We hire out survey kit to dredging contractors, ports and river authorities, and we need an uncrewed boat for single-beam depth soundings, about 150 a year. Hirers drag boats up slipways, run them into quay walls and pick up rope and weed, so nothing may hang below the keel and no blades may be within reach. Take a 10 g stop as the worst knock. If a drive dies, our depot staff should swap it in 15 minutes with hand tools, without opening the hull.

It has to carry 10 kg of survey payload, run 10 hours at slow survey speed and manage 2.5 m/s when needed. Keep it under 30 kg with battery, receiver and sounder aboard, so two people can lift it, and drawing under 150 mm with the payload added. With antennas off it must fit a van bay 1.25 m by 0.65 m. It lives outdoors in salt water and gets hosed down, so IP66, and it mustn't sink if someone leaves a cover off. The handset must reach 1 km, and data with a forward camera picture 2 km. It must take the instruments we own: a GNSS receiver with a 5/8"-11 socket underneath, and a sounder 76 mm across with a 108 mm flange and a 5/8"-11 stem on top. The receiver has to sit straight above the sounder.

Aim for a build cost under €4,000 without those two instruments, and under €80,000 for all tooling. We have our own assembly hall with machining, sheet metal and printing. Outside we can call on the usual firms for castings, laminates, plastic and rubber moulding, forming, extrusions, welding, coatings and circuit boards.

# The design

**What the boat has to float and push**

I size for the brief's limits: 30 kg of boat plus 10 kg of payload. The van bay caps the width at 0.65 m and the draught cap is 150 mm, so the hull must be broad and flat. A catamaran would be steadier, but it needs more shells and a split battery, and it catches rope between its hulls. I take one hull about 0.55 m wide. Its bottom covers 0.24 m² and it widens to 0.42 m² at the chine, about 130 mm up. At 135 mm draught that is 0.33 m² mean x 0.135 m = 44.6 l. About 4.7 l of that is flooded ducts and sounder trunk, which leaves 40 kg carried.

Propellers under the hull or pods on the stern would be more efficient at slow speed. They lose because they hang where slipways and rope reach them. Two water jets draw through flush grilles with 7.5 mm slots, and their blades turn inside the hull. With one jet each side there is no rudder: 80 N at 112 mm from the centreline turns the boat with 9 N m. The price is almost no thrust astern, so the boat stops by its drag.

Each jet has a 42 mm nozzle. At 10.6 l/s the water leaves at 7.65 m/s, which gives 10.6 x 7.65 = 81 N standing still and 10.6 x (7.65 - 2.5) = 55 N at 2.5 m/s. For drag at that speed I allow 15% of 40 kg, or 59 N, against 109 N from both jets.

**A drive that comes out from astern**

A shaft through the hull would need a seal, and a swap would mean opening the boat. Instead, motor, pump housing, impeller and nozzle form one unit that slides into a bonded tunnel from astern. Two M4 screws hold it. Its lead runs outside, over the stern to a plug on the deck, so no shaft or motor lead passes the hull below the deck. The nozzle has open-fronted slots, so it slides over the motor with the lead and plug in place. A 2 mm O-ring on a 61 mm groove seals in the 64 mm tunnel, where the 1.5 mm gap squeezes it by 25%.

The pump asks about 0.6 N m at 8,000 rpm, and the bought motor is rated at 0.7 and peaks at 1.0. There is no reducer. The impeller sits on the 6 mm motor shaft, clamped by a nut against a shoulder and driven by a 2 mm pin. At peak the pin sees 1,000 / 6 = 167 N on each 3.14 mm² section, or 53 MPa. The motor's own bearings must take the thrust of about 80 N, which its supplier has still to confirm. The two impellers have opposite hands, so their reaction torques cancel when both jets push alike.

The impeller is 55.8 mm across with 0.4 mm tip gap. Moulding alone won't hold that gap, so the pump housing is moulded in ASA and then turned. Ducts, nozzles and housings are needed at 300 a year each, with curved passages and vanes, and that pays for injection moulds. They need 1° of draft and rounded inside corners. The impellers are 316 stainless, cast by lost wax and turned, because they meet grit and salt.

**Shells that cost little and take glue**

Carbon laminate would be lighter, but at 150 boats a year the hand hours work against the €4,000. Rotomoulded polyethylene is tough, but dozens of pieces are bonded into this boat and polyethylene hardly takes glue. I choose vacuum-formed ASA, 2.6 mm thick, which stands sunlight and bonds well. The hull is formed over a raised tool: its inside comes out exact, and the bottom, which touches first, stays thickest. Two 1.5 mm ABS soles double most of the flat bottom, and their cut-outs place ducts, stringers and tube without jigs.

The deck's skirt laps the hull by 20 mm. A 1.5 mm line of gap-filling adhesive takes up what the formed walls stray, and a rubber rail round the skirt shields the joint from knocks. Each side has a handhold bar, 284 mm of ABS tube 26 mm across with a 20 mm bore. Half of 40 kg is 196 N, and I design for 250 N: 250 x 284 / 4 over a 1,121 mm³ section is 16 MPa.

The nozzles and drive leads stand out behind the rail, the leads by about 83 mm, so a knock from astern would meet them first. A guard of closed-cell EVA foam, 280 mm wide, is glued to the transom between them and reaches 70 mm beyond the leads. Its underside lies 137 mm above the keel, just over the waterline at 40 kg. The jets' water passes below it, and the thrusters slide out beneath it.

For a flooded boat I rely on closed-cell foam, since sealed air chambers fail with their seams. The two side floats are 9,841 mm² x 390 mm each, 7.7 l together, and 352 g of poured foam at 32 kg/m³ adds 11 l. The stern guard gives another 3.5 l right aft. Without it, about 34 l displaced would have to carry 33.8 kg with the payload, which leaves almost no reserve.

**Receiver over sounder**

A 25.4 mm aluminium pole carries the receiver on top and the sounder below, so they share one axis. It is clamped to a plate in a well amidships. A 177 mm tube joins the well floor, 192 mm above the keel, to an opening in the bottom. The tube is open to the water and the well drains through it, while the hull around it stays dry. The sounder's face lies 1 mm above the keel plane.

**Energy, wiring and radios**

At a mean 115 W, 10 hours takes 1,150 Wh. A 33.3 V, 40 Ah pack holds 1,332 Wh and weighs 6.8 kg. In a 10 g stop it pushes with 667 N. Straps alone would stretch, so two stops take 335 N each into the stringers. I estimate 38 MPa at the edge of a stop's stud hole. That is close to what ABS bears, and a pack that breaks loose can tear its leads and start a fire. The stops are therefore 6061-T6 aluminium, which yields near 275 MPa. The pack lies 15 mm to starboard, against the weight of the data antenna.

Flat out the boat draws 1,250 W, or 38 A. A 60 A fuse, a switch and the motors' contactor sit high on the bow bulkhead. Power and signal cables run along the port side, each through its own grommet. A hose from each tunnel cools the motor controllers' plate and drains through the transom. The handset works on 2.4 GHz and the data link on 5.8 GHz, because their antennas stand only about 430 mm apart. The handset's stop opens the contactor without going through the autopilot.

**Building and servicing it**

Soles go into the hull first, then ducts and collars, lined up by the tunnels while the glue is wet. Stringers, bulkheads, tube and foam follow, then the electrics. The deck is fitted out upside down and bonded on, and the stern guard is glued to the transom. Thrusters, battery, antennas and survey set come next, and the hatch and camera last.

To change the pack, the operator turns the camera aside, because it overhangs the hatch. Five coin latches, two wing nuts, the straps and one plug free it. It then slides 113 mm forward and lifts out.

**Check against the brief**

- Payload 10 kg: carried afloat, but the well plate has no fixings for it in the model yet. They must be designed to hold 981 N in a 10 g stop, then tested. See flooding below.
- Ten hours: 1,332 / 115 = 11.6 h on paper. The mean draw is to be tested. A pack aged below 86% of its capacity misses it, so a replacement limit must be set.
- 2.5 m/s: 109 N against an allowance of 59 N; to be tested.
- Under 30 kg: met on a budget of 21.2 kg. The plastic shells may bring it to about 24.3 kg, which is to be weighed.
- Draught under 150 mm: met, about 135 mm even at 40 kg.
- Van bay: met, about 1.19 m over the stern guard and 0.55 m over the rail.
- Nothing below the keel, blades out of reach: met. The sounder ends 1 mm above it, the 7.5 mm slots stop a 12 mm finger, and motor and vanes block the way from astern.
- Drive swap in 15 minutes: two screws, one plug and a lead clip; to be timed. That covers the thruster only: a failed motor controller lies inside, under the aft cover. That misses the target. Would you accept it as a workshop job, or should the controllers move to a sealed, cooled housing outside?
- IP66: to be tested. The long foam seals on formed shells are the doubtful place; the shells' flatness has to be matched to their squeeze, 4.6 mm at the hatch and 1.7 mm at the aft cover.
- Salt water: not shown. Stainless screws sit in the motors' anodised aluminium under water, so insulation or anodes are needed.
- 10 g: to be tested. The battery stops see about 38 MPa and yield near 275. From astern, 40 kg press on the guard with 3.9 kN, or 0.18 MPa over its face. It can give 70 mm before a wall reaches the leads and 122 mm before it reaches the nozzles; the test has to show whether that is enough, and whether bond and transom hold. A wall more than about 45° askew can still touch a lead first, so the leads need a shield. Bow first, the same 3.9 kN lands on rail and shell at the stem, whose strength has yet to be calculated.
- Staying afloat when flooded: about 37.5 l displaced by estimate, upright with the stern awash. With the full payload the boat weighs 24.3 + 10 = 34.3 kg, which leaves about 3 kg in hand; to be tested, by weighing and flooding it. A boat that has lost its stern guard has almost no reserve, so the depot must replace the guard before the next hire. It can also tear off during a hire, so more foam has to go inside the hull.
- Radio reach and picture: by the ratings of the bought radios, which are just 1 km and 2 km. A link budget must show some margin; to be tested over water.
- Receiver above sounder, both threads: met by one pole with 5/8"-11 at both ends.
- Cost and tooling: not costed; both totals have to be drawn up before release. Formed shells, flat-cut inner pieces and only three injection moulds serve both aims.

**Controllers inside the hull**

The model that follows has no outside housing for the motor controllers. If you want one, its place, sealing and cooling have to be worked out before release; that waits for your answer.

design.py (build123d, millimetres) builds the pieces and their assembly, and ends with product, the parts list, where each made piece names the folder of its shop programs. Its other words: bodies: what moves as one, the first standing still; joins: how the copies of a body hold; joints: a tree, each at 0 in the pose drawn; after: joints that move first; holds_by: the pair that keeps a setting, or hand, or load; cables: drawn only; order: each copy with the way it comes from, and how far; show: about six seconds of the product at work; comes_out: pulls right out; carries: the load of its use; yearly: how many are made in a year; spec: the ratings, loads, sizes and flows of such a product; drives: what moves each axis; tools: tool points with their payload. Part 1 of 4:

FILE: design.py
import math
from functools import cache

from build123d import *

# +x is starboard, +y the bow, z = 0 the keel.

BOTTOM, TOP = (Align.CENTER, Align.CENTER, Align.MIN), (Align.CENTER, Align.CENTER, Align.MAX)
SIDES = (1, -1)  # starboard, port
PITCH = {3: 0.5, 4: 0.7, 5: 0.8, 6: 1}
CLEAR = {3: 3.4, 4: 4.5, 5: 5.5, 6: 6.6}
LOOSE = 5  # for an M4 in a laser-cut pattern of holes
INSERT_L = {3: 5, 4: 8}
SUNK_HEAD = 2.24  # a countersunk head, in diameters of its screw
LEAD_IN = 0.5
GLUE = 0.1
THIN, SHEET, PLATE = 1.9, 2.66, 4.76  # stock metal gauges

# ---------------------------------------------------------------- shells
WALL = 2.6
CORNER_R, CREASE = 14, 7  # corners in plan; set-back of the blend at a crease
HULL_TOP, KNUCKLE_Z, SKIRT_Z, SHOULDER_Z, SKIRT_FLARE = 206, 178, 186, 214, 0.5
TRANSOM_Y, DRAFT = 8, 3
SEAM, SEAM_LAP = 1.5, 12  # the glue line between hull and deck takes up what their formed walls stray
DECK_Z, DECK_RISE = 275, 1.2
SHEER = [(252, TRANSOM_Y), (258, 250), (261, 450), (256, 620), (235, 748), (190, 858), (122, 946), (34, 1018)]
DECK_EDGE = [(245, 49), (247, 280), (245, 450), (236, 600), (205, 725), (152, 820), (92, 884), (30, 934)]
CHINE = [(243, None, 125), (248, 250, 125), (249, 450, 125), (240, 615, 127), (213, 738, 132), (165, 842, 139), (101, 924, 147), (28, 988, 154)]
KEEL = [(162, None, 0), (165, 250, 0), (164, 430, 0), (150, 570, 0), (128, 670, 0), (97, 760, 0), (62, 830, 0), (26, 878, 0)]
RAIL_H, RAIL_T = 26, 10
WELL_W, WELL_AFT, WELL_FORE, WELL_FLOOR, WELL_DRAFT, WELL_R = 248, 242, 502, 192, 3, 12
HATCH_LINE = [(182, 600, 45), (176, 740, 120), (46, 900, 80)]  # x, y and radius of its corners
HATCH_TOP, HATCH_SKIRT, HATCH_DRAFT, HATCH_R = 315, 298, 5, 7
COAMING_TOP, COAMING_GAP, LEDGE, LEDGE_RING, LEDGE_RING_T = 305, 5, 26, 11, 8
SEAL_OUT, SEAL_IN, SEAL_T = 11, 23, 12  # inside the hatch's outline
HATCH_FRAME, HATCH_FRAME_T, HATCH_BAR, HATCH_BAR_Y = (25, 52), 5, 16, 715  # likewise
LATCH_INSET, LATCH_X, LATCH_D, LATCH_HOLE, LATCH_LUG = 38, 128, 16, 16.5, 14
STUD_D, CROSS_PIN, RECEPTACLE_L = 6, (2.5, 12), 16
GRIP_AFT, GRIP_FORE, GRIP_BACK, GRIP_FLOOR, GRIP_R = 300, 584, 177, 221, 12
GRIP_CORNER = 25.4 * 3 / 8  # the lower corners of its opening in the deck
GRIP_PULL, GRIP_DRAFT, GRIP_RIM, GRIP_FLANGE, GRIP_TRIM = 30, 3, 4, 18, (-70, 50)  # the liner is drawn at a slant; its glue flange
BAR_D, BAR_X, BAR_Z = 26, 228, 266
BAR_BORE, BAR_PLUG_L = 20, 24
LAMP_AFT, LAMP_FORE, LAMP_H, LAMP_T, LAMP_DROP, LENS_L, LENS_H, LENS_T = 748, 852, 14, 3, 13, 76, 7, 1.5
LAMP_HOLE = 9  # its plug passes
TAG_W, TAG_H, TAG_T, TAG_Z = 104, 42, 0.91, 244

# ---------------------------------------------------------------- deck fittings
COVER_W, COVER_L, COVER_Y, COVER_LAP, COVER_R = 344, 136, 144, 16, 12
COVER_BREAK = 0.3  # both edges of its outline, for hands and under the powder
COVER_SEAL, SPACER_D, SPACER_L = 5, 7, 6  # the spacers stand on the inserts and stop the cover with its foam squeezed by a third
BOX_SEAL, CAMERA_SEAL = (3, 2), (1.5, 1.2)  # free and squeezed
FRAME_T = 12  # the cover's frame takes blind inserts, so that no screw hole leads into the hull
# Thrusters, mast and survey set are screwed into closed sleeve nuts M4, bonded in from behind: each head clamps backing and shell, and each barrel lines them up
BACKING_T, BARREL_D, BARREL_L, BARREL_THREAD, BARREL_HOLE, BARREL_HEAD = 10, 6, 12, 9.5, 6.35, (12, 1.5)
DOUBLER_X, DOUBLER_W, DOUBLER_T, DOUBLER_Y, BACKING_Y = 207.5, 59, 5, (62, 130), (131, 227)  # under the sockets and the upright
SOCKET_X, SOCKET_Y, SOCKET_D, PLUG_TOP = 217, 82, 21, 61
COAX_X, COAX_Y, COAX_D, COAX_PLUG_TOP = 221, 117, 16, 44  # type N bulkhead socket
BUTTON_X, BUTTON_Y, BUTTON_D = 219, 236, 19
ROD_D, ROD_TIP, FERRULE_D, FERRULE_TOP = 17, 555, 20, 92
MAST_X, MAST_Y, MAST_D, MAST_FOOT, MAST_TIP, SLEEVE_L = -211, 162, 38, 42, 626, 95
UPRIGHT_W, UPRIGHT_H, UPRIGHT_FOOT, UPRIGHT_R, FOOT_BOLT_X, FOOT_BOLT_Y = 64, 134, 46, 7.5, (-19, -1), 20
SADDLE_Z, SADDLE_H, SADDLE_WALL, SADDLE_BOLT = 44, 40, 8, 26
UBOLT_D, UBOLT_Z, UBOLT_LEG, UBOLT_THREAD = 5, 119, 33, 16
CAMERA_FOOT_Y, CAMERA_Y, CAMERA_FOOT_H, CAMERA_BASE_D, CAMERA_AXIS = 558, 532, 41, 66, 42
CAMERA_D, CAMERA_BEZEL, CAMERA_FRONT, CAMERA_BOLT, CAMERA_FOOT_BOLT, CAMERA_BASE_T = 62, 90, 114, 26, 19, 6
CAMERA_DIMPLE, CAMERA_NOTCHES, LENS_D = (7, 28, 30), 6, 18  # the sunk hole in its foot: diameter, height, bearing from starboard
GLAND_D, GLAND_Z, GLAND_H = 12, 236, 20
VENT_X, VENT_Y = -132, 572
COMPASS, COMPASS_X, COMPASS_Y = (32, 32, 10), 170, 250  # under the deck, far from the drives' feeds
LEAD_X, LEAD_Z, MOTOR_LEAD_D = 157, 118, 11
OUTLET_X, OUTLET_Z, OUTLET_D, OUTLET_TAIL = 200, 164, 8, 28
DRAIN_Z = 22
GUARD_W, GUARD_Y, GUARD_Z, GUARD_NECK = 280, (-160, -10), (137, 215), 184  # between the drive leads; its neck passes under the rail

# ---------------------------------------------------------------- survey set
POLE_Y, POLE_D, POLE_FOOT, POLE_TOP = 397, 25.4, 80, 382
POLE_WALL, END_COLLAR, END_SPIGOT = 1.6, 6, 20
STEM_D, STEM_PITCH, STEM_L, STUD_L, STUD_NECK, STUD_RELIEF = 15.875, 2.309, 18, 15, 12.8, 4  # 5/8-11 UNC survey thread
RECEIVER_R, RECEIVER_WAIST, RECEIVER_H = 92, 72, 70
RECEIVER_RECESS, RECEIVER_FEET, BUMPER_L = 4, 66, 60  # its underside is sunk between the corners
RECEIVER_PLUGS, RECEIVER_PLUG_L, BOOT_L = [(x, y, RECEIVER_RECESS) for x, y in ((14, -44), (14, 54))], 42, 28
STUB_AT, STUB_D, STUB_L, TIE_DROP, TIE_W, TIE_T = (12.5, -12.5, RECEIVER_RECESS), 9, 70, 18, 3.6, 1.2
WHIP_X, WHIP_Y, WHIP_Z, WHIP_H = -106, -10, 24, 92
TUBE_BORE, TUBE_WALL = 177, 2
COLLAR_LUG, RING_D, RING_T, RING_PLAY, RING_LEAD, WELL_LEAD = 12, 197, 6, 0.5, 1, 2.5
BRIDGE_W, BRIDGE_BOLT, BRIDGE_WINDOW, BRIDGE_WINDOW_AT = 186, 78, 46, 62
CLAMP_W, CLAMP_H, CLAMP_BACK, CLAMP_CAP, CLAMP_GAP, CLAMP_BOLT, CLAMP_FOOT = 64, 34, 32, 20, 1, 22, 21
SOUNDER_Z, SOUNDER_D, SOUNDER_FLANGE, SOUNDER_BOLT, FAIRING_T = 1, 76, 108, 47, 5

# ---------------------------------------------------------------- water jets: stations along y, all
JET_X, JET_Z = 112, 52
TUNNEL_D, TUNNEL_BORE, DUCT_SEAT, SOCKET_DEPTH, TAP_Y = 70, 64, 130, 9, 89
TUNNEL_LEAD = 1.4  # leads it into the duct's socket, and clears the radius there
RELIEF_D, RELIEF_L, MOUTH_Y, RAMP_ANGLE = 66, 8, 18, 15  # mouth and tap are bored wider than the free O-ring, which meets only ramps
TRANSOM_BOLT, TRANSOM_LUG, COLLAR_D, COLLAR_BORE, COLLAR_LEAD = 44, 7.5, 85, 71, 1
JET_WALL, JET_PLATE, JET_DRAFT, MOULDED_PLAY = 3, 4, 1, 0.3
ROOT_R, VANE_R, TAIL_CONE_R = JET_WALL / 2, 1, 0.8  # inside corners of the mouldings; less at the vanes against sink marks, and in the tail cone for the screws' heads
MOTOR_D, MOTOR_TAIL, MOTOR_FACE, MOTOR_END_D, MOTOR_SPIGOT_L, MOTOR_PILOT, MOTOR_BOLT, MOTOR_THREAD = 40, -8, 80, 32, 6, 16, 12.5, 7
SHOULDER_D, SHOULDER_Y, SHAFT_D, SEAT_PLAY, LEAD_Y, LEAD_ANGLE = 10, 96, 6, 0.03, 3, 45
JET_BORE, SPOUT_Y, THROAT_Y, CONE_Y, FLANGE_D, FLANGE_T, PILOT_Y = 42, -38, -34, -8, 78, 3.5, 28
SLOT_DRAFT, SHUTTER_W, SHUTTER_LIP, SHUTTER_END, SHUTTER_HORN = 3, 16, 1.2, 14.1, 3
CUP_D, TAIL_CONE_D, TAIL_CONE_Y = 38, 18, -26
VANES, VANE_T, VANE_ROOT, VANE_END = 4, (2.8, 1.8), 10.5, 94
PUMP_BORE, TIP_GAP, HOUSING_D, HOUSING_END, BAND_L, DISC_T = 56.6, 0.4, 61.6, 129.5, 10, 3.5
CORD, GROOVE_W, GROOVE_D = 2, 2.65, 61
IMPELLER_L, HUB_D, HEEL_L, HEEL_D, NUT_POCKET, NUT_POCKET_D = 26, 22, 3, 18, 7, 14
BLADES, BLADE_PITCH, BLADE_WRAP, BLADE_T, BLADE_START = 3, 44, 105, 2.6, 8
PIN_D, PIN_HOLE, PIN_L, PIN_AT, PIN_SLOT, PIN_SLOT_DEPTH = 2, 2.05, 12, 1.5, (13.6, 2.2), 3.5
DUCT_ROOF = [(132, 0), (148, 1), (165, 6.5), (185, 20.5), (215, 44.5), (245, 68.5), (275, 92.5)]  # y, and how far the arch has dropped
SOLE_W, SOLE_END, LIP_Y, LIP_NOSE = 80, 290, 161, 1.5
GRILLE_W, GRILLE_L, GRILLE_Y, GRILLE_BOLT, GRILLE_R = 60, 140, 208, 62, 8
SLOTS, SLOT_W, SLOT_L, SLOT_PITCH = 5, 7.5, 106, 11
BARB_L, BARB_STUD, TAP_STUD, HOSE_D, HOSE_LAP = 18, 5, 2, 7, 10

# ---------------------------------------------------------------- inside, all
STRINGER_W, STRINGER_H, STRINGER_X, PANEL_T, NEST = 15, 20, 47, 1.5, 0.2
BULKHEAD_T, MID_BULKHEAD_Y, BOW_BULKHEAD_Y, WAY_X, POWER_WAY_Z, SIGNAL_WAY_Z, WAY_D = 3, 512, 845, -112, 85, 140, 34
TANK_X, TANK_TOP, TANK_T = 135, 198, 1
WINDOW, WINDOW_Z, TRAY_WINDOW, TRAY_SIDE_WINDOW, CRADLE_WINDOW, WINDOW_R = (140, 130), 105, (64, 66), (52, 66), (78, 210), 8  # they save weight
FLOAT_WINDOW, FLOAT_WINDOW_AT, COOLER_WAIST = (76, 72), (188, 150), (41, 38)  # likewise
FLOAT, FLOAT_L = [(140, 100), (222, 100), (240, 127), (248, TANK_TOP), (140, TANK_TOP)], 390
TRAY_Y, TRAY_L, TRAY_HALF, TRAY_H, TRAY_WING, BEND_R = 144, 96, 62, 82, 108, 2
COOLER_W, COOLER_L, COOLER_T, COOLER_BOLT, WATERWAY_D = 108, 76, 10, 28, 5
ESC_X, ESC_W, ESC_L, ESC_H, ESC_BOLT = 20, 36, 54, 22, (11, 32)
BUFFER_D, BUFFER_H, BUFFER_X, BUFFER_Y = 15, 15, 97, 18
BOX_W, BOX_L, BOX_H, BOX_R, BOX_BOLT, POST_H, LID_T = 178, 94, 40, 6, (94, 38), 7, 4
BOARD_W, BOARD_L, BOARD_T, BOARD_BOLTS = 166, 82, 1.6, [(x, y) for x in (-77, 0, 77) for y in (-35, 22)]
PORTS = ["lamps", "camera", "supply", "button", "contactor", "sounder", "port drive", "data radio", "starboard drive", "control radio", "receiver", "bilge", "shunt", "compass"]
PLUG_ROW, PORT_PITCH, PORT_Z, PORT_SLOT, LEAD_D, MEMBRANE_T, MEMBRANE_H, SLIT = 33, 11.5, 18, (16, 8), 4, 1.5, 26, 0.4
DATA_RADIO, DATA_RADIO_X, CONTROL_RADIO, CONTROL_RADIO_X, EAR = (70, 54, 20), -38, (40, 32, 14), 48, 6
BATTERY, BATTERY_X, BATTERY_SLIDE, RUNNER_X, RUNNER_W, RUNNER_H = (190, 125, 160), 15, 113, 66, 10, 14  # its offset balances the data antenna
CRADLE_L, CRADLE_LIP, CRADLE_BOLT, KEEPER = 238, 12, 95, (100, 15, 12)
STOP_H, STOP_W, STOP_POST, STOP_FOOT, STOP_BRACE, STOP_HAUNCH, STOP_PLAY, CAP_SEAT = 123, 20, 10, 8, 13, 6, 0.3, 9
STOP_STUD, STOP_STUD_L, STOP_STUD_PROUD = 24, 28, 13  # the pack slides over the studs
STRAP_Z, STRAP_W, STRAP_T, STRAP_SLOT = (75, 135), 25, 1.2, 3
POWER_W, POWER_EDGES, POWER_T, POWER_Z, UNIT_BOLT, STUD_Y, STUD_Z = 156, (-44, 60), 8, 170, 36, 20, 38
POWER_UNITS = {"fuse": (64, 24), "switch": (24, 44), "contactor": (-26, 42), "shunt": (-64, 20)}  # place and width
SMALL_FUSE, SMALL_FUSE_AT, SMALL_FUSE_BOLT = (30, 14, 20), (30, 52), 21
HOOD_W, HOOD_EDGES, HOOD_H, HOOD_R, HOOD_DRAFT, HOOD_BOLT, HOOD_FLANGE, KNOB_D, KNOB_H = 168, (-56, 64), 54, 6, 3, 93, 7, 26, 76
SPLITTER, SPLITTER_Y = (40, 20, 14), 886
BILGE_SENSOR, BILGE_Y = (30, 20, 12), 50

# ---------------------------------------------------------------- worked out
SLOPE = math.tan(math.radians(DRAFT))
DECK = Pos(0, 0, DECK_Z) * Rot(DECK_RISE, 0, 0)
FLOOR = WALL + GLUE
SHOULDER_OUT = WALL + SEAM - SKIRT_FLARE * (SHOULDER_Z - HULL_TOP) / (SHOULDER_Z - SKIRT_Z)
SHELF = FLOOR + STRINGER_H
TUBE_D = TUBE_BORE + 2 * TUBE_WALL
TUBE_L = WELL_FLOOR - WALL - 2 * GLUE - FLOOR
DRAW = math.tan(math.radians(JET_DRAFT))
DUCT_Y = DUCT_SEAT - SOCKET_DEPTH
SOLE_START = DUCT_Y + 3
SOLE = FLOOR - JET_Z
SLIDING_D, SOCKET_BORE = TUNNEL_BORE - MOULDED_PLAY, TUNNEL_D + MOULDED_PLAY
IMPELLER_Y = SHOULDER_Y + IMPELLER_L
BAY_Y = MID_BULKHEAD_Y + BULKHEAD_T
CRADLE_Y = BAY_Y + 1 + CRADLE_L / 2
COVER_Z = SPACER_L - WALL - GLUE
COOLER_Z = SHELF + THIN
BOX_Z = SHELF + TRAY_H + BUFFER_H
LID_Z = BOX_Z + BOX_H + BOX_SEAL[1]
BOARD_Z = BOX_Z + WALL + POST_H
BATTERY_Z = SHELF + THIN
STOP_Y = BAY_Y + BATTERY[1] + STRAP_T + STOP_PLAY
KEEPER_Z = BATTERY_Z + RUNNER_H + BATTERY[2] + 0.5
PORT_X = {name: PORT_PITCH * (k - (len(PORTS) - 1) / 2) for k, name in enumerate(PORTS)}


def corners(x, y):
    return [(a * x, b * y) for a in SIDES for b in SIDES]


def transom_y(z):
    return TRANSOM_Y + (HULL_TOP - z) * SLOPE


def on_transom(x, z):
    return Pos(x, transom_y(z), z) * Rot(90 + DRAFT, 0, 0)


def on_deck(x, y, z=0):
    return DECK * Pos(x, y, z)


def on_well_wall(x):
    return Pos(x, WELL_AFT - (GLAND_Z - WELL_FLOOR) * math.tan(math.radians(WELL_DRAFT)), GLAND_Z) * Rot(WELL_DRAFT - 90, 0, 0)


def on_jet(side, y, x=0, up=0):
    """A place on a jet's axis: z points to the bow, y up."""
    return Plane((side * JET_X, 0, JET_Z), x_dir=(-1, 0, 0), z_dir=(0, 1, 0)).location * Pos(x, up, y)


FLIP = Rot(180, 0, 0)
UPWARD = Rot(-90, 0, 0)  # on a jet
TRANSOM_BOLTS = [(s * TRANSOM_BOLT, 0) for s in SIDES]
FOOT_BOLTS = [(x, s * FOOT_BOLT_Y) for x in FOOT_BOLT_X for s in SIDES]
MOTOR_BOLTS = corners(*[MOTOR_BOLT * math.sqrt(0.5)] * 2)
SOUNDER_BOLTS = corners(*[SOUNDER_BOLT * math.sqrt(0.5)] * 2)
CAMERA_BOLTS = [(CAMERA_BOLT * math.sin(a), CAMERA_BOLT * math.cos(a)) for a in map(math.radians, (60, 180, 300))]
COVER_BOLTS = [(x * (COVER_W - COVER_LAP) / 2, y * (COVER_L - COVER_LAP) / 2) for x in (-1, -0.5, 0, 0.5, 1) for y in (-1, 0, 1) if y or abs(x) == 1]
ESC_BOLTS = [(s * ESC_BOLT[0], s * ESC_BOLT[1]) for s in SIDES]
RADIO_BOLTS = [(x + s * (size[0] / 2 + EAR), 0) for x, size in ((DATA_RADIO_X, DATA_RADIO), (CONTROL_RADIO_X, CONTROL_RADIO)) for s in SIDES]
UNIT_BOLTS = [(x, s * UNIT_BOLT) for x, _ in POWER_UNITS.values() for s in SIDES] + [(a * SMALL_FUSE_AT[0] + b * SMALL_FUSE_BOLT, SMALL_FUSE_AT[1]) for a in SIDES for b in SIDES]
HOOD_BOLTS = [(s * HOOD_BOLT, 0) for s in SIDES]
AFT_STRINGER = (TRAY_Y - TRAY_L / 2, TRAY_Y + TRAY_L / 2, [TRAY_Y + s * COOLER_BOLT for s in SIDES])  # from, to, screws
FORE_STRINGER = (CRADLE_Y - CRADLE_BOLT - 12, CRADLE_Y + CRADLE_BOLT + 12, [STOP_Y + STOP_STUD, *(CRADLE_Y + s * CRADLE_BOLT for s in SIDES)])
CRADLE_HOLES = [(s * STRINGER_X, y - CRADLE_Y) for y in FORE_STRINGER[2] for s in SIDES]
GLAND_X = {"camera": -90, "sounder": -50, "receiver": 20}
SPOUTS = [on_transom(s * JET_X, JET_Z) for s in SIDES]
COLLARS = [place * Pos(0, -(WALL + BACKING_T / 2) * SLOPE) for place in SPOUTS]  # each leans with the transom, and meets the jet's axis in its middle
HULL_HOLES = [
    *[(place, TUNNEL_D + 0.5) for place in SPOUTS],
    *[(place * Pos(p), BARREL_HOLE) for place in COLLARS for p in TRANSOM_BOLTS],
    *[(on_transom(s * OUTLET_X, OUTLET_Z), OUTLET_D + 0.4) for s in SIDES],
    (on_transom(0, DRAIN_Z), GLAND_D + 0.4)]


def latch_places():
    aft, (shoulder, nose) = HATCH_LINE[0][1], (Vector(x, y) for x, y, _ in HATCH_LINE[1:])
    fore = (shoulder + nose) / 2 + (nose - shoulder).normalized().rotate(Axis.Z, 90) * LATCH_INSET
    return [(s * x, y) for x, y in ((LATCH_X, aft + LATCH_INSET), (fore.X, fore.Y)) for s in SIDES] + [(0, nose.Y - LATCH_INSET)]


LATCH_POINTS = latch_places()
LATCHES = [Pos(x, y, HATCH_TOP) for x, y in LATCH_POINTS]
RECEPTACLES = [Pos(x, y, COAMING_TOP) for x, y in LATCH_POINTS]
UPPER_TRANSOM = (Vector(0, TRANSOM_Y - SHOULDER_OUT, SHOULDER_Z), on_deck(0, DECK_EDGE[0][1]).position)
TAG_SLOPE = UPPER_TRANSOM[1] - UPPER_TRANSOM[0]
TAG_PLACE = Pos(UPPER_TRANSOM[0] + TAG_SLOPE * ((TAG_Z - SHOULDER_Z) / TAG_SLOPE.Z)) * Rot(math.degrees(math.atan2(TAG_SLOPE.Z, TAG_SLOPE.Y)), 0, 0)


# ================================================================ features
def half_section(*points):
    """A profile of (radius, z) to revolve about Z."""
    with BuildSketch(Plane.XZ) as sketch:
        Polygon(*points, align=None)
    return sketch.sketch


def drilled(d, depth):
    with Locations((0, 0, 1)):
        Cylinder(d / 2, depth + 1, align=TOP, mode=Mode.SUBTRACT)


def tapped(d, depth):
    drilled(d, depth)
    drilled(d - PITCH[d], depth + 3 * PITCH[d])


def insert_hole(d):
    Cylinder((d + 1) / 2, INSERT_L[d] + 2, align=TOP, mode=Mode.SUBTRACT)


def inside_corners(part):
    """The edges at which two faces of a solid meet in a sharp hollow."""
    def is_hollow(edge):
        point = edge @ 0.5
        normals = [face.normal_at(point) for face in part.faces() if edge in face.edges()]
        return len(normals) == 2 and normals[0].get_angle(normals[1]) > 30 and part.is_inside(point + (normals[0] - normals[1]).normalized() * 0.05)

    return part.edges().filter_by(is_hollow)


def circle_at(builder, radius, z):
    return builder.edges().filter_by(GeomType.CIRCLE).filter_by(lambda e: abs(e.radius - radius) + abs(e.arc_center.Z - z) < 0.01)


def wall_holes(holes):
    return [Solid.make_cylinder(d / 2, WALL + 2, Plane(place * Pos(0, 0, -WALL - 1))) for place, d in holes]


def belt_outline(large, small, centre):
    """A circle about the origin and a smaller one about centre, with their tangents."""
    ways = [centre.normalized().rotate(Axis.Z, s * math.degrees(math.acos((large - small) / centre.length))) for s in SIDES]
    with BuildSketch() as sketch:
        Circle(large)
        with Locations(centre):
            Circle(small)
        Polygon(ways[0] * large, ways[1] * large, centre + ways[1] * small, centre + ways[0] * small, align=None)
    return sketch.sketch


def bent_strip(points, thickness, radius):
    """The section of a bent sheet in XZ, from the corners of its middle line."""
    with BuildSketch(Plane.XZ) as sketch:
        with BuildLine():
            FilletPolyline(*points, radius=radius + thickness / 2)
        trace(line_width=thickness)
    return sketch.sketch


# ================================================================ shells
def stations(points):
    """Points and tangents along the starboard half of a hull line: stern corner, side, bow corner."""
    points = [Vector(p) for p in points]
    side = Edge.make_spline(points)
    margin = CORNER_R / side.length
    run = [(side @ u, side % u) for u in (margin + (1 - 2 * margin) * k / 24 for k in range(25))]

    def corner(a, way_a, b, way_b):
        reach = 0.39 * (b - a).length
        blend = Edge.make_bezier(a, a + way_a * reach, b - way_b * reach, b)
        return [(blend @ (k / 4), blend % (k / 4)) for k in range(5)]

    across = Vector(1, 0, 0)
    return corner(points[0] - across * CORNER_R, across, *run[0])[:-1] + run + corner(*run[-1], points[-1] - across * CORNER_R, -across)[1:]


def ring(points):
    """A closed line round the boat through the points of its starboard half."""
    half = [Edge.make_spline(list(points[k:k + 5]), parameters=list(range(5))) for k in range(0, len(points) - 1, 4)]
    port = lambda p: Vector(-p.X, p.Y, p.Z)
    return Wire([Edge.make_line(port(points[0]), points[0]), *half, Edge.make_line(points[-1], port(points[-1])), *(e.mirror(Plane.YZ) for e in half[::-1])])


def faceted(lines, cap, inset, rim_z):
    """A solid lofted through hull lines, from the flat that faces cap to the rim, with blended creases; inset moves its skin inward."""
    lines, hand = [stations(line) for line in lines], -math.copysign(1, cap.Z)
    blends = []
    for k, line in enumerate(lines[:-1]):
        columns = []
        for j, (p, along) in enumerate(line):
            back = (lines[k - 1][j][0] - p).normalized() if k else along.cross(cap) * hand
            on = (lines[k + 1][j][0] - p).normalized()
            columns.append([p + (back * (1 - t) ** 2 + on * t * t) * CREASE - along.cross(on * t - back * (1 - t)).normalized() * (hand * inset) for t in (0, 0.25, 0.5, 0.75, 1)])
        blends.append(list(zip(*columns)))
    rim = [p + (b - a) * ((rim_z - p.Z) / (b.Z - a.Z)) for p, (a, _), (b, _) in zip(blends[-1][-1], *lines[-2:])]
    bands = [[ring(row) for row in blend] for blend in blends] + [[ring(rim)]]
    faces = [Face(bands[0][0]), Face(bands[-1][0])]
    for band, following in zip(bands, bands[1:]):
        faces += Shell.make_loft(band).faces() + Shell.make_loft([band[-1], following[0]], ruled=True).faces()
    return Solid(Shell(faces)).fix()


def sheer(out, z):
    """The sheer line moved outward by out, at the height z."""
    line = Edge.make_spline([Vector(p) for p in SHEER])
    points = [Vector(p) + line.tangent_at(Vector(p)).cross(Vector(0, 0, 1)) * out for p in SHEER]
    for k, way, y in ((0, line % 0, SHEER[0][1] - out), (-1, line % 1, SHEER[-1][1] + out)):
        points[k] += way * ((y - points[k].Y) / way.Y)
    return [(p.X, p.Y, z) for p in points]


@cache
def hull_body(inset=0, top=HULL_TOP):
    keel, chine = ([(x, y or transom_y(z), z) for x, y, z in line] for line in (KEEL, CHINE))
    return faceted([keel, chine, sheer((KNUCKLE_Z - HULL_TOP) * SLOPE, KNUCKLE_Z), sheer(0, HULL_TOP)], Vector(0, 0, -1), inset, top)


@cache
def deck_body(inset=0, bottom=SKIRT_Z):
    lines = [[on_deck(*p).position for p in DECK_EDGE], sheer(SHOULDER_OUT, SHOULDER_Z), sheer(SHOULDER_OUT + SKIRT_FLARE, SKIRT_Z)]
    return faceted(lines, Plane(DECK).z_dir, inset, bottom)


def hatch_outline(inset=0, z=0):
    with BuildSketch(Plane.XY.offset(z)) as sketch:
        Polygon(*[(x, y) for x, y, _ in HATCH_LINE], *[(-x, y) for x, y, _ in HATCH_LINE[::-1]], align=None)
        for _, y, radius in HATCH_LINE:
            fillet([v for v in sketch.vertices() if abs(v.Y - y) < 0.01 and any(abs(abs(v.X) - x) < 0.01 for x, _, _ in HATCH_LINE)], radius)
        if inset:
            offset(amount=-inset)
    return sketch.sketch


def hatch_opening(z=0):
    """The way into the bow, with a lug under each latch."""
    with BuildSketch(Plane.XY.offset(z)) as sketch:
        add(hatch_outline(LEDGE))
        with Locations(*LATCH_POINTS):
            Circle(LATCH_LUG, mode=Mode.SUBTRACT)
        offset(amount=-6)
        offset(amount=6)  # rounds the corners beside the lugs
    return sketch.sketch


def is_corner(vertex, edges):
    a, b = (e.tangent_at(Vector(vertex)) for e in edges if any((Vector(v) - Vector(vertex)).length < 0.01 for v in e.vertices()))
    return abs(a.dot(b)) < 0.99


def hatch_body(inset, bottom, top, radius):
    """The drafted form of the hatch or its coaming; inset is measured at the hatch's lower edge."""
    with BuildPart() as body:
        extrude(hatch_outline(inset + (bottom - HATCH_SKIRT) * math.tan(math.radians(HATCH_DRAFT)), bottom), top - bottom, dir=(0, 0, 1), taper=HATCH_DRAFT)
        fillet(body.faces().sort_by(Axis.Z)[-1].edges(), radius)
    return body.part


def well_body(grow):
    wider = grow * math.tan(math.radians(45 - WELL_DRAFT / 2))
    with BuildPart() as body:
        with BuildSketch(Plane.XY.offset(WELL_FLOOR - grow)):
            with Locations((0, (WELL_AFT + WELL_FORE) / 2)):
                RectangleRounded(WELL_W + 2 * wider, WELL_FORE - WELL_AFT + 2 * wider, WELL_R + wider)
        extrude(amount=HATCH_TOP - WELL_FLOOR, taper=-WELL_DRAFT)
        fillet(body.faces().sort_by(Axis.Z)[0].edges(), 5 + grow)
    return body.part


def deck_form(inset=0, bottom=SKIRT_Z):
    """The deck as it is formed, solid, with its well and coaming."""
    with BuildPart() as form:
        add(deck_body(inset, bottom))
        add(well_body(inset), mode=Mode.SUBTRACT)
        add(hatch_body(COAMING_GAP + inset, DECK_Z, COAMING_TOP - inset, 5 - inset))
        flat = max((f for f in form.faces() if len(f.inner_wires()) == 2), key=lambda f: f.area)
        well, coaming = flat.inner_wires().sort_by(Axis.Y)
        fillet(well.edges(), 6 - inset)
        fillet(coaming.edges(), 4 + inset)
    return form.part


def grille_outline(grow=0):
    with BuildSketch() as sketch:
        RectangleRounded(GRILLE_W + 2 * grow, GRILLE_L + 2 * grow, GRILLE_R + grow)
    return sketch.sketch


def hull_openings():
    with BuildSketch() as sketch:
        with Locations(*[(s * JET_X, GRILLE_Y) for s in SIDES]):
            add(grille_outline(0.5))
        with Locations((0, POLE_Y)):
            Circle(TUBE_BORE / 2)
    return sketch.sketch


def make_hull():
    """Formed over a raised tool: the inside is exact, and the bottom, which touches first, comes out thickest."""
    # Its wall is drawn at its mean throughout
    with BuildPart() as hull:
        add(hull_body())
        add(hull_body(WALL, HULL_TOP + 2), mode=Mode.SUBTRACT)
        extrude(hull_openings(), 2 * WALL, both=True, mode=Mode.SUBTRACT)
        add(wall_holes(HULL_HOLES), mode=Mode.SUBTRACT)
    return hull.part


GRIP_REACH = 300  # the pocket runs out through the deck's side
GRIP_Y, BAR_L, BAR_THREAD = (GRIP_AFT + GRIP_FORE) / 2, GRIP_FORE - GRIP_AFT, 18


def grip_opening(side, inset=0):
    with BuildSketch(Plane.XY.offset(GRIP_FLOOR - WALL)) as sketch:
        with Locations((side * (GRIP_BACK + GRIP_REACH) / 2, GRIP_Y)):
            RectangleRounded(GRIP_REACH - GRIP_BACK + 2 * (WALL - inset), BAR_L + 2 * (WALL - inset), GRIP_R + WALL)
    return sketch.sketch


def grip_cut(side):
    with BuildPart() as cut:
        extrude(grip_opening(side), 100, dir=(0, 0, 1))
        fillet(cut.faces().sort_by(Axis.Z)[0].edges(), GRIP_CORNER)
    return cut.part


def cover_opening(z=0):
    with BuildSketch(Plane.XY.offset(z)) as sketch:
        RectangleRounded(COVER_W - 2 * COVER_LAP, COVER_L - 2 * COVER_LAP, COVER_R)
    return sketch.sketch


@cache
def lamp_place(side):
    """The middle of a navigation lamp on the deck's side, with z pointing out."""
    y = (LAMP_AFT + LAMP_FORE) / 2
    point, normal = max(deck_body().find_intersection_points(Axis(on_deck(0, y, -LAMP_DROP).position, (1, 0, 0))), key=lambda hit: hit[0].X)
    normal = Vector(side * normal.X, normal.Y, normal.Z)
    return Plane((side * point.X, point.Y, point.Z), x_dir=Plane(DECK).z_dir.cross(normal), z_dir=normal).location


def deck_holes():
    return [
        *[(on_deck(s * SOCKET_X, SOCKET_Y), SOCKET_D + 0.5) for s in SIDES],
        *[(on_deck(s * COAX_X, COAX_Y), COAX_D + 0.5) for s in SIDES],
        (on_deck(BUTTON_X, BUTTON_Y), BUTTON_D + 0.5),
        (on_deck(VENT_X, VENT_Y), GLAND_D + 0.4),
        *[(on_deck(x, COVER_Y + y), SPACER_D + 0.5) for x, y in COVER_BOLTS],
        *[(on_deck(MAST_X + x, MAST_Y + y), BARREL_HOLE) for x, y in FOOT_BOLTS],
        *[(on_deck(s * CAMERA_FOOT_BOLT, CAMERA_FOOT_Y), CLEAR[4]) for s in SIDES],
        *[(Pos(x, POLE_Y + y, WELL_FLOOR), BARREL_HOLE) for x, y in corners(BRIDGE_BOLT, BRIDGE_BOLT)],
        *[(on_well_wall(x), GLAND_D + 0.4) for x in GLAND_X.values()],
        *[(place, LATCH_HOLE) for place in RECEPTACLES],
        *[(lamp_place(s), LAMP_HOLE) for s in SIDES]]


def make_deck():
    holes = deck_holes()
    with BuildPart() as deck:
        add(deck_form())
        add(deck_form(WALL, SKIRT_Z - 2), mode=Mode.SUBTRACT)
        with BuildSketch(Plane.XY.offset(WELL_FLOOR)):
            with Locations((0, POLE_Y)):
                Circle(TUBE_BORE / 2)
        extrude(amount=2 * WALL, both=True, mode=Mode.SUBTRACT)
        openings = [hatch_opening(DECK_Z), Pos(0, COVER_Y) * cover_opening(DECK_Z - 10)]
        extrude([o.face() for o in openings], 100, dir=(0, 0, 1), mode=Mode.SUBTRACT)
        add([grip_cut(s) for s in SIDES], mode=Mode.SUBTRACT)
        add(wall_holes(holes), mode=Mode.SUBTRACT)
    return deck.part


def make_seam_adhesive():
    with BuildPart() as bead:
        add(deck_body(WALL + GLUE / 2, HULL_TOP - SEAM_LAP))
        split(bisect_by=Plane.XY.offset(HULL_TOP), keep=Keep.BOTTOM)
        add(hull_body(-GLUE / 2, HULL_TOP + 2), mode=Mode.SUBTRACT)
    return bead.part


def make_rub_rail():
    """A D-section glued round the deck's skirt."""
    rail = lambda out, z: ring([p for p, _ in stations(sheer(out, z))])
    back = SHOULDER_OUT + SKIRT_FLARE + GLUE
    profile = [(0.3, 0), (0.78, 0.16), (1, 0.5), (0.78, 0.84), (0.3, 1)]
    front = [rail(back + RAIL_T * out, SKIRT_Z + RAIL_H * up) for out, up in profile]
    inner = [rail(back, SKIRT_Z), rail(back - SKIRT_FLARE * RAIL_H / (SHOULDER_Z - SKIRT_Z), SKIRT_Z + RAIL_H)]
    faces = [*Shell.make_loft(front).faces(), *Shell.make_loft(inner, ruled=True).faces(), Face(front[0], [inner[0]]), Face(front[-1], [inner[1]])]
    with BuildPart() as strip:
        add(Solid(Shell(faces)).fix())
    return strip.part


def grip_place(side):
    """A liner's own frame: in the pocket's inner corner, with z toward its tool."""
    return Pos(side * GRIP_BACK, GRIP_Y, GRIP_FLOOR) * Rot(0, side * (90 - GRIP_PULL), 0)


def bar_place(side):
    return Plane((side * BAR_X, GRIP_Y, BAR_Z), x_dir=Plane(grip_place(side)).z_dir, z_dir=(0, 1, 0)).location


BAR_ENDS = [Pos(0, 0, -BAR_L / 2) * Rot(0, 180 + GRIP_DRAFT, 0), Pos(0, 0, BAR_L / 2) * Rot(0, -GRIP_DRAFT, 0)]


def grip_seats(side, out=0):
    """Where the bar's ends bear on the liner, in the liner's frame."""
    return [grip_place(side).inverse() * bar_place(side) * end * Pos(0, 0, out) for end in BAR_ENDS]


def grip_blank(margin=0):
    with BuildPart() as blank:
        with Locations((sum(GRIP_TRIM) / 2, 0, -margin)):
            Box(GRIP_TRIM[1] - GRIP_TRIM[0] + 2 * margin, BAR_L + 2 * (GRIP_FLANGE + margin), 110, align=BOTTOM)
    return blank.part


def grip_form(inset=0, margin=10):
    """What lies behind the starboard liner's face, solid: the deck's inner corner less the pocket."""
    into = grip_place(1).inverse()
    with BuildPart() as pocket:
        with Locations(into * Pos(GRIP_BACK - inset, GRIP_Y, GRIP_FLOOR - inset)):
            Box(150, 2 * BAR_L, 150, align=(Align.MIN, Align.CENTER, Align.MIN))
        for seat in grip_seats(1, inset):
            split(bisect_by=Plane(seat), keep=Keep.BOTTOM)
        fillet(pocket.edges().filter_by(lambda e: e.bounding_box().min.Z < 0.1), GRIP_R - 2 + inset)
    with BuildPart() as form:
        add(grip_blank(margin))
        add(into * deck_body(WALL + GLUE + inset, SKIRT_Z - 40), mode=Mode.INTERSECT)
        deck_skin = form.part.shell()
        add(pocket.part, mode=Mode.SUBTRACT)
        fillet(form.edges(Select.NEW).filter_by(lambda e: deck_skin.distance_to(e @ 0.5) < 0.01), GRIP_RIM - inset)
    return form.part


@cache
def make_starboard_handhold():
    with BuildPart() as liner:
        add(grip_form(0, 0))
        add(grip_form(WALL), mode=Mode.SUBTRACT)
        with Locations(*grip_seats(1, WALL)):
            drilled(CLEAR[6], WALL + 1)
    return liner.part


def make_port_handhold():
    with BuildPart() as liner:
        add(mirror(make_starboard_handhold(), Plane.YZ, mode=Mode.PRIVATE))
    return liner.part


def make_handle_bar():
    with BuildPart() as bar:
        Cylinder(BAR_D / 2, BAR_L + BAR_D)
        Hole(BAR_BORE / 2)
        for end in BAR_ENDS:
            split(bisect_by=Plane(end), keep=Keep.BOTTOM)
    return bar.part


PLUG_FACE = Rot(0, -GRIP_DRAFT, 0)


def make_handle_plug():
    with BuildPart() as plug:
        with Locations((0, 0, -BAR_PLUG_L)):
            Cylinder(BAR_BORE / 2 - GLUE, BAR_PLUG_L + 2, align=BOTTOM)
        split(bisect_by=Plane(PLUG_FACE), keep=Keep.BOTTOM)
        with Locations(PLUG_FACE):
            tapped(6, BAR_THREAD)
    return plug.part


def make_hatch():
    with BuildPart() as hatch:
        add(hatch_body(0, HATCH_SKIRT, HATCH_TOP, HATCH_R))
        add(hatch_body(WALL, HATCH_SKIRT - 2, HATCH_TOP - WALL, HATCH_R - WALL), mode=Mode.SUBTRACT)
        with Locations(*LATCHES):
            drilled(LATCH_HOLE, WALL + 1)
    return hatch.part


def make_hatch_frame():
    """Bonded under the hatch, so that it stays flat between its latches."""
    with BuildPart() as frame:
        with BuildSketch():
            add(hatch_outline(HATCH_FRAME[0]))
            with BuildSketch(mode=Mode.SUBTRACT):
                add(hatch_outline(HATCH_FRAME[1]))
                with Locations((0, HATCH_BAR_Y)):
                    Rectangle(2 * HATCH_LINE[0][0], HATCH_BAR, mode=Mode.SUBTRACT)
                    Rectangle(HATCH_BAR, 2 * HATCH_LINE[0][0], mode=Mode.SUBTRACT)
            with Locations(*LATCH_POINTS):
                Circle(LATCH_HOLE / 2, mode=Mode.SUBTRACT)
        extrude(amount=HATCH_FRAME_T, dir=(0, 0, 1))
    return frame.part


def ledge_ring_outline():
    with BuildSketch() as sketch:
        add(hatch_outline(LEDGE_RING))
        add(hatch_opening(), mode=Mode.SUBTRACT)
    return sketch.sketch


def make_ledge_ring():
    """Bonded under the coaming's ledge and lugs; the latches pull on it."""
    with BuildPart() as backing:
        extrude(ledge_ring_outline(), LEDGE_RING_T, dir=(0, 0, 1))
        with Locations(*LATCH_POINTS):
            Hole(LATCH_HOLE / 2)
    return backing.part


def make_hatch_gasket():
    with BuildPart() as gasket:
        extrude(hatch_outline(SEAL_OUT), SEAL_T, dir=(0, 0, 1))
        extrude(hatch_outline(SEAL_IN), SEAL_T, dir=(0, 0, 1), mode=Mode.SUBTRACT)
    return gasket.part


def cover_plate(thickness, hole, is_frame):
    with BuildPart() as plate:
        with BuildSketch():
            RectangleRounded(COVER_W, COVER_L, COVER_R - 4)
            if is_frame:
                add(cover_opening(), mode=Mode.SUBTRACT)
        extrude(amount=thickness)
        with Locations(*[(x, y, thickness) for x, y in COVER_BOLTS]):
            if hole:
                Hole(hole / 2)
            else:
                insert_hole(4)
    return plate.part


def make_aft_cover():
    with BuildPart() as cover:
        add(cover_plate(THIN, LOOSE, False))
        chamfer([edge for face in cover.faces().filter_by(Axis.Z) for edge in face.outer_wire().edges()], COVER_BREAK)
    return cover.part


def make_aft_gasket():
    return cover_plate(COVER_SEAL, SPACER_D, True)


def make_cover_frame():
    return cover_plate(FRAME_T, None, True)


def doubler_outline(start, end):
    """Drawn for starboard, about the deck's own origin."""
    with BuildSketch() as sketch:
        with Locations((DOUBLER_X, (start + end) / 2)):
            RectangleRounded(DOUBLER_W, end - start, 6)
    return sketch.sketch


def make_corner_doubler():
    with BuildPart() as plate:
        with BuildSketch():
            add(doubler_outline(*DOUBLER_Y))
            for place, d in (((SOCKET_X, SOCKET_Y), SOCKET_D), ((COAX_X, COAX_Y), COAX_D)):
                with Locations(place):
                    Circle(d / 2 + 0.5, mode=Mode.SUBTRACT)
        extrude(amount=DOUBLER_T)
    return plate.part


def make_transom_plate():
    with BuildPart() as plate:
        with BuildSketch():
            RectangleRounded(TAG_W, TAG_H, 2)
        extrude(amount=TAG_T)
    return plate.part


def make_stern_guard():
    """EVA foam, glued to the transom: it meets a wall before nozzles and leads do, and lifts the stern of a swamped boat. The thrusters slide out beneath it."""
    (aft, back), (low, top) = GUARD_Y, GUARD_Z
    with BuildPart() as guard:
        with BuildSketch(Plane.YZ):
            Polygon((aft, low), (transom_y(low) - GLUE, low), (transom_y(GUARD_NECK) - GLUE, GUARD_NECK), (back, GUARD_NECK), (back, top), (aft, top), align=None)
        extrude(amount=GUARD_W / 2, both=True)
    return guard.part


# ================================================================ structure inside
# Closed-cell foam is poured round the battery bay and into the bow, and two foam floats lie aft; no air is shut in, and no seam has to be tight.
# With them and the stern guard the swamped boat displaces 37.5 l, and floats upright with its stern awash. The square edges of walls and bulkheads are bedded in a fillet of adhesive.
def hull_section(plane):
    """The room inside the hull, less a film of glue, as it lies in a plane."""
    with BuildPart():
        cut = section(hull_body(WALL + GLUE), plane, mode=Mode.PRIVATE)
    return plane.to_local_coords(cut)


def between_corners(low, high):
    with BuildSketch() as sketch:
        with Locations(low):
            Rectangle(high[0] - low[0], high[1] - low[1], align=Align.MIN)
    return sketch.sketch


BEAM, LENGTH = 600, 1100  # beyond the hull


def bulkhead_outline(y, width):
    with BuildSketch() as sketch:
        add(hull_section(Plane.XZ.offset(-y)))
        Rectangle(width, 2 * TANK_TOP, mode=Mode.INTERSECT)
    return sketch.sketch


def make_mid_bulkhead():
    with BuildPart() as wall:
        with BuildSketch():
            add(bulkhead_outline(BAY_Y, BEAM))
            with Locations((BATTERY_X, TANK_TOP - 1)):
                Rectangle(KEEPER[0], KEEPER_Z + KEEPER[2] - TANK_TOP + 1, align=(Align.CENTER, Align.MIN))
            with Locations((BATTERY_X, FLOOR)):
                Circle(12, mode=Mode.SUBTRACT)  # limber hole
            with Locations((WAY_X, POWER_WAY_Z), (WAY_X, SIGNAL_WAY_Z)):
                Circle(WAY_D / 2, mode=Mode.SUBTRACT)
            with Locations((BATTERY_X, WINDOW_Z)):
                RectangleRounded(*WINDOW, 4 * WINDOW_R, mode=Mode.SUBTRACT)
            with Locations(*[(s * FLOAT_WINDOW_AT[0], FLOAT_WINDOW_AT[1]) for s in SIDES]):
                RectangleRounded(*FLOAT_WINDOW, 2 * WINDOW_R, mode=Mode.SUBTRACT)  # the side floats shut these
            with Locations(*[(BATTERY_X + s * (BATTERY[0] + STRAP_SLOT) / 2, z) for s in SIDES for z in STRAP_Z]):
                SlotCenterToCenter(STRAP_W, STRAP_SLOT, rotation=90, mode=Mode.SUBTRACT)
        extrude(amount=BULKHEAD_T)
    return wall.part


BAY_W, BAY_END = 2 * (TANK_X + TANK_T), BOW_BULKHEAD_Y + PANEL_T  # over the bay's lining


def make_bow_bulkhead():
    """With the tank walls it lines the battery bay; the foam backs all three."""
    with BuildPart() as wall:
        extrude(bulkhead_outline(BAY_END, BAY_W), PANEL_T, dir=(0, 0, 1))
    return wall.part


def make_tank_wall():
    with BuildPart() as wall:
        with BuildSketch():
            add(hull_section(Plane.YZ.offset(BAY_W / 2)))
            add(between_corners((BAY_Y, 0), (BOW_BULKHEAD_Y, TANK_TOP)), mode=Mode.INTERSECT)
        extrude(amount=TANK_T, dir=(0, 0, 1))
    return wall.part


def make_tank_foam():
    """Poured in layers with the walls propped and the top open, so that it rises freely; then cut level with the walls."""
    with BuildPart() as foam:
        add(hull_body(WALL + GLUE))
        extrude(between_corners((-BEAM, BAY_Y), (BEAM, LENGTH)), TANK_TOP, mode=Mode.INTERSECT)
        extrude(between_corners((-BAY_W / 2, 0), (BAY_W / 2, BAY_END)), HULL_TOP, mode=Mode.SUBTRACT)
    return foam.part


def sole_outline(start, end, half, stringer, middle):
    """The flat of the hull's bottom between two stations, with a nest for each stringer."""
    with BuildSketch() as sketch:
        add(Pos(0, 0, -FLOOR) * hull_body(WALL + GLUE).faces().sort_by(Axis.Z)[0])
        add(between_corners((-half, start), (half, end)), mode=Mode.INTERSECT)
        with Locations(*[(middle + s * STRINGER_X, (stringer[0] + stringer[1]) / 2) for s in SIDES]):
            Rectangle(STRINGER_W + 2 * NEST, stringer[1] - stringer[0] + 2 * NEST, mode=Mode.SUBTRACT)
    return sketch.sketch


def make_aft_sole():
    """It doubles the bottom against stones, and places ducts, stringers, tube and mid bulkhead."""
    with BuildPart() as sole:
        with BuildSketch():
            add(sole_outline(0, MID_BULKHEAD_Y, BEAM, AFT_STRINGER, 0))
            with Locations((0, POLE_Y)):
                Circle(TUBE_SEAT / 2, mode=Mode.SUBTRACT)
            for s in SIDES:
                with Locations((s * (JET_X + SOLE_W / 2 - NEST), (SOLE_START + SOLE_END) / 2)):
                    Rectangle(2 * SOLE_W, SOLE_END - SOLE_START + 2 * NEST, mode=Mode.SUBTRACT)
        extrude(amount=PANEL_T, dir=(0, 0, 1))
    return sole.part


def make_fore_sole():
    """It doubles the bottom, and places stringers, tank walls and bow bulkhead."""
    with BuildPart() as sole:
        extrude(sole_outline(BAY_Y, BOW_BULKHEAD_Y, TANK_X, FORE_STRINGER, BATTERY_X), PANEL_T, dir=(0, 0, 1))
    return sole.part


STRINGER_THREAD = 14.5


def stringer(start, end, screws):
    with BuildPart() as bar:
        Box(STRINGER_W, end - start, STRINGER_H, align=(Align.CENTER, Align.MIN, Align.MIN))
        with Locations(*[(0, y - start, STRINGER_H) for y in screws]):
            tapped(5, STRINGER_THREAD)
    return bar.part


def make_aft_stringer():
    return stringer(*AFT_STRINGER)


def make_fore_stringer():
    return stringer(*FORE_STRINGER)


def make_side_float():
    with BuildPart() as block:
        with BuildSketch():
            Polygon(*FLOAT, align=None)
        extrude(amount=FLOAT_L)
    return block.part


def make_battery_keeper():
    """The pack slides under it."""
    with BuildPart() as bar:
        Box(*KEEPER, align=(Align.CENTER, Align.MIN, Align.MIN))
    return bar.part


STOP_TOE = CRADLE_Y + CRADLE_BOLT - STOP_Y

STOP_HOLES = [(Pos(x, 0, STOP_W / 2) * Rot(90, 0, 0), d, depth) for x, d, depth in ((STOP_STUD, CLEAR[6], STOP_FOOT + 1), (STOP_TOE, CAP_SEAT, 5.5))]


def stop_outline():
    """x points to the bow, y up."""
    with BuildSketch() as sketch:
        Polygon((0, 0), (STOP_TOE + STOP_POST, 0), (STOP_TOE + STOP_POST, STOP_FOOT), (STOP_POST, STOP_H), (0, STOP_H), align=None)
        with BuildSketch(mode=Mode.SUBTRACT) as window:
            Polygon((STOP_POST + STOP_HAUNCH, STOP_FOOT), (STOP_TOE, STOP_FOOT), (STOP_POST, STOP_H - STOP_BRACE), (STOP_POST, STOP_FOOT + STOP_HAUNCH), align=None)
            fillet(window.vertices(), 4)
    return sketch.sketch


def make_battery_stop():
    """One stands on each fore stringer, before the pack, and takes 335 N in a 10 g hit: its toe drops over a tray screw's head, and a wing nut holds its heel down."""
    with BuildPart() as stop:
        extrude(stop_outline(), STOP_W, dir=(0, 0, 1))
        for place, d, depth in STOP_HOLES:
            with Locations(place):
                drilled(d, depth)
    return stop.part


def make_instrument_tube():
    with BuildPart() as tube:
        with BuildSketch():
            Circle(TUBE_D / 2)
            Circle(TUBE_BORE / 2, mode=Mode.SUBTRACT)
        extrude(amount=TUBE_L)
    return tube.part


TUBE_SEAT, COLLAR_SEAT = TUBE_D + 2 * RING_PLAY, TUBE_D + 2 * SEAM


def make_keel_ring():
    with BuildPart() as collar:
        Cylinder(RING_D / 2, RING_T, align=BOTTOM)
        with Locations((0, 0, RING_T)):
            CounterSinkHole(TUBE_SEAT / 2, TUBE_SEAT / 2 + RING_LEAD, counter_sink_angle=90)
    return collar.part


def make_well_collar():
    """z = 0 is bonded under the well. Its glue line is as wide as the hull's seam, and with its lead-in it finds a tube that stands 4 off."""
    with BuildPart() as collar:
        with BuildSketch() as outline:
            Circle(RING_D / 2)
            for angle in (45, -45):
                SlotCenterToCenter(2 * math.hypot(BRIDGE_BOLT, BRIDGE_BOLT), 2 * COLLAR_LUG, rotation=angle)
            fillet([v for v in outline.vertices() if is_corner(v, outline.edges())], 5)
            with Locations(*corners(BRIDGE_BOLT, BRIDGE_BOLT)):
                Circle(BARREL_HOLE / 2, mode=Mode.SUBTRACT)
        extrude(amount=BACKING_T)
        with Locations((0, 0, BACKING_T)):
            CounterSinkHole(COLLAR_SEAT / 2, COLLAR_SEAT / 2 + WELL_LEAD, counter_sink_angle=90)
    return collar.part


def tube_bond(seat, height, lead):
    """The adhesive between the instrument tube and a ring round it; it fills the lead-in too."""
    inner, outer = (TUBE_D + GLUE) / 2, (seat - GLUE) / 2
    return revolved((inner, 0), (outer, 0), (outer, height - lead), (outer + lead, height), (inner, height))


def make_keel_adhesive():
    return tube_bond(TUBE_SEAT, RING_T, RING_LEAD)


def make_collar_adhesive():
    return tube_bond(COLLAR_SEAT, BACKING_T, WELL_LEAD)


# ================================================================ survey set
def make_well_plate():
    with BuildPart() as plate:
        with BuildSketch():
            RectangleRounded(BRIDGE_W, BRIDGE_W, 15)
            Circle(POLE_D / 2 + 1, mode=Mode.SUBTRACT)
            with PolarLocations(BRIDGE_WINDOW_AT, 4):
                Circle(BRIDGE_WINDOW / 2, mode=Mode.SUBTRACT)
            with Locations(*corners(BRIDGE_BOLT, BRIDGE_BOLT)):
                Circle(LOOSE / 2, mode=Mode.SUBTRACT)
            with Locations(*[(s * CLAMP_FOOT, -CLAMP_FOOT) for s in SIDES]):
                Circle(CLEAR[6] / 2, mode=Mode.SUBTRACT)
        extrude(amount=SHEET)
    return plate.part


CLAMP_THREAD, CAP_HEIGHT = 14, CLAMP_H - 2


def clamp_outline(depth):
    with BuildSketch() as sketch:
        with Locations((0, -CLAMP_GAP / 2)):
            Rectangle(CLAMP_W, depth - CLAMP_GAP / 2, align=(Align.CENTER, Align.MAX))
        fillet(sketch.vertices().group_by(Axis.Y)[0], 3)
        Circle(POLE_D / 2, mode=Mode.SUBTRACT)
    return sketch.sketch


def make_pole_clamp():
    with BuildPart() as block:
        extrude(clamp_outline(CLAMP_BACK), CLAMP_H)
        with Locations(*[Pos(s * CLAMP_FOOT, -CLAMP_FOOT) * FLIP for s in SIDES]):
            tapped(6, CLAMP_THREAD)
        with Locations(*[Pos(s * CLAMP_BOLT, -CLAMP_GAP / 2, CLAMP_H / 2) * Rot(-90, 0, 0) for s in SIDES]):
            tapped(6, CLAMP_THREAD)
    return block.part


def make_pole_cap():
    with BuildPart() as cap:
        extrude(clamp_outline(CLAMP_CAP), CAP_HEIGHT)
        with Locations(*[Pos(s * CLAMP_BOLT, -CLAMP_CAP, CAP_HEIGHT / 2) * Rot(90, 0, 0) for s in SIDES]):
            drilled(CLEAR[6], CLAMP_CAP)
    return cap.part


POLE_L, POLE_BORE = POLE_TOP - POLE_FOOT - 2 * END_COLLAR, POLE_D - 2 * POLE_WALL
END_L, END_R = END_COLLAR + END_SPIGOT, (POLE_BORE - GLUE) / 2
POLE_END = [(POLE_D / 2 - LEAD_IN, 0), (POLE_D / 2, LEAD_IN), (POLE_D / 2, END_COLLAR), (END_R, END_COLLAR), (END_R, END_L - LEAD_IN), (END_R - LEAD_IN, END_L)]
STUD = [(STEM_D / 2 - 1.5, -STUD_L), (STEM_D / 2, 1.5 - STUD_L), (STEM_D / 2, -STUD_RELIEF), (STUD_NECK / 2, -STUD_RELIEF), (STUD_NECK / 2, 0)]


def make_pole():
    with BuildPart() as pole:
        Cylinder(POLE_D / 2, POLE_L, align=BOTTOM)
        Hole(POLE_BORE / 2)
    return pole.part


def make_pole_socket():
    with BuildPart() as socket:
        revolve(half_section((0, 0), *POLE_END, (0, END_L)), Axis.Z)
        Hole(STEM_D / 2)  # 5/8-11 UNC for the sounder's stem
    return socket.part


def make_pole_stud():
    with BuildPart() as stud:
        revolve(half_section((0, -STUD_L), *STUD, *POLE_END, (0, END_L)), Axis.Z)  # 5/8-11 UNC for the receiver
    return stud.part


def make_sounder_fairing():
    with BuildPart() as disc:
        with BuildSketch():
            Circle(TUBE_BORE / 2 - 1.5)
            Circle(SOUNDER_D / 2 + 0.3, mode=Mode.SUBTRACT)
        extrude(amount=FAIRING_T)
        with Locations(*[Pos(p) * FLIP for p in SOUNDER_BOLTS]):
            CounterSinkHole(CLEAR[5] / 2, SUNK_HEAD * 5 / 2, counter_sink_angle=90)
    return disc.part


SOUNDER_LEADS, SOUNDER_TOP = [(-26, 0), (0, 26)], 60


def make_sounder():
    top = POLE_FOOT - SOUNDER_Z
    with BuildPart() as sounder:
        revolve(half_section((0, 0), (SOUNDER_D / 2, 0), (SOUNDER_D / 2, FAIRING_T), (SOUNDER_FLANGE / 2, FAIRING_T), (SOUNDER_FLANGE / 2, FAIRING_T + 8), (SOUNDER_D / 2, FAIRING_T + 8),
                             (SOUNDER_D / 2, SOUNDER_TOP - 4), (SOUNDER_D / 2 - 4, SOUNDER_TOP), (16, SOUNDER_TOP), (13, top), (STEM_D / 2, top), (STEM_D / 2, top + STEM_L), (0, top + STEM_L)), Axis.Z)
        with Locations(*[(x, y, SOUNDER_TOP) for x, y in SOUNDER_LEADS]):
            drilled(9, 8)
        with Locations(*[(x, y, FAIRING_T + 8) for x, y in SOUNDER_BOLTS]):
            drilled(5, 8)
    return sounder.part


BAND = (34, 48)
RECEIVER_PLUG_D, WHIP_D, WHIP_ROOT, SMA_D, SMA_L = 12, 11, -60, 6.35, 6


def receiver_outline(size, z):
    """A triangle with full sides and round corners, one corner to the bow."""
    mean, lobe = size * (RECEIVER_R + RECEIVER_WAIST) / 2, size * (RECEIVER_R - RECEIVER_WAIST) / 2
    with BuildSketch(Plane.XY.offset(z)) as sketch:
        with BuildLine():
            Spline(*[Vector(0, mean).rotate(Axis.Z, a) + Vector(0, lobe).rotate(Axis.Z, -2 * a) for a in range(60, 420, 10)], periodic=True)
        make_face()
    return sketch.sketch
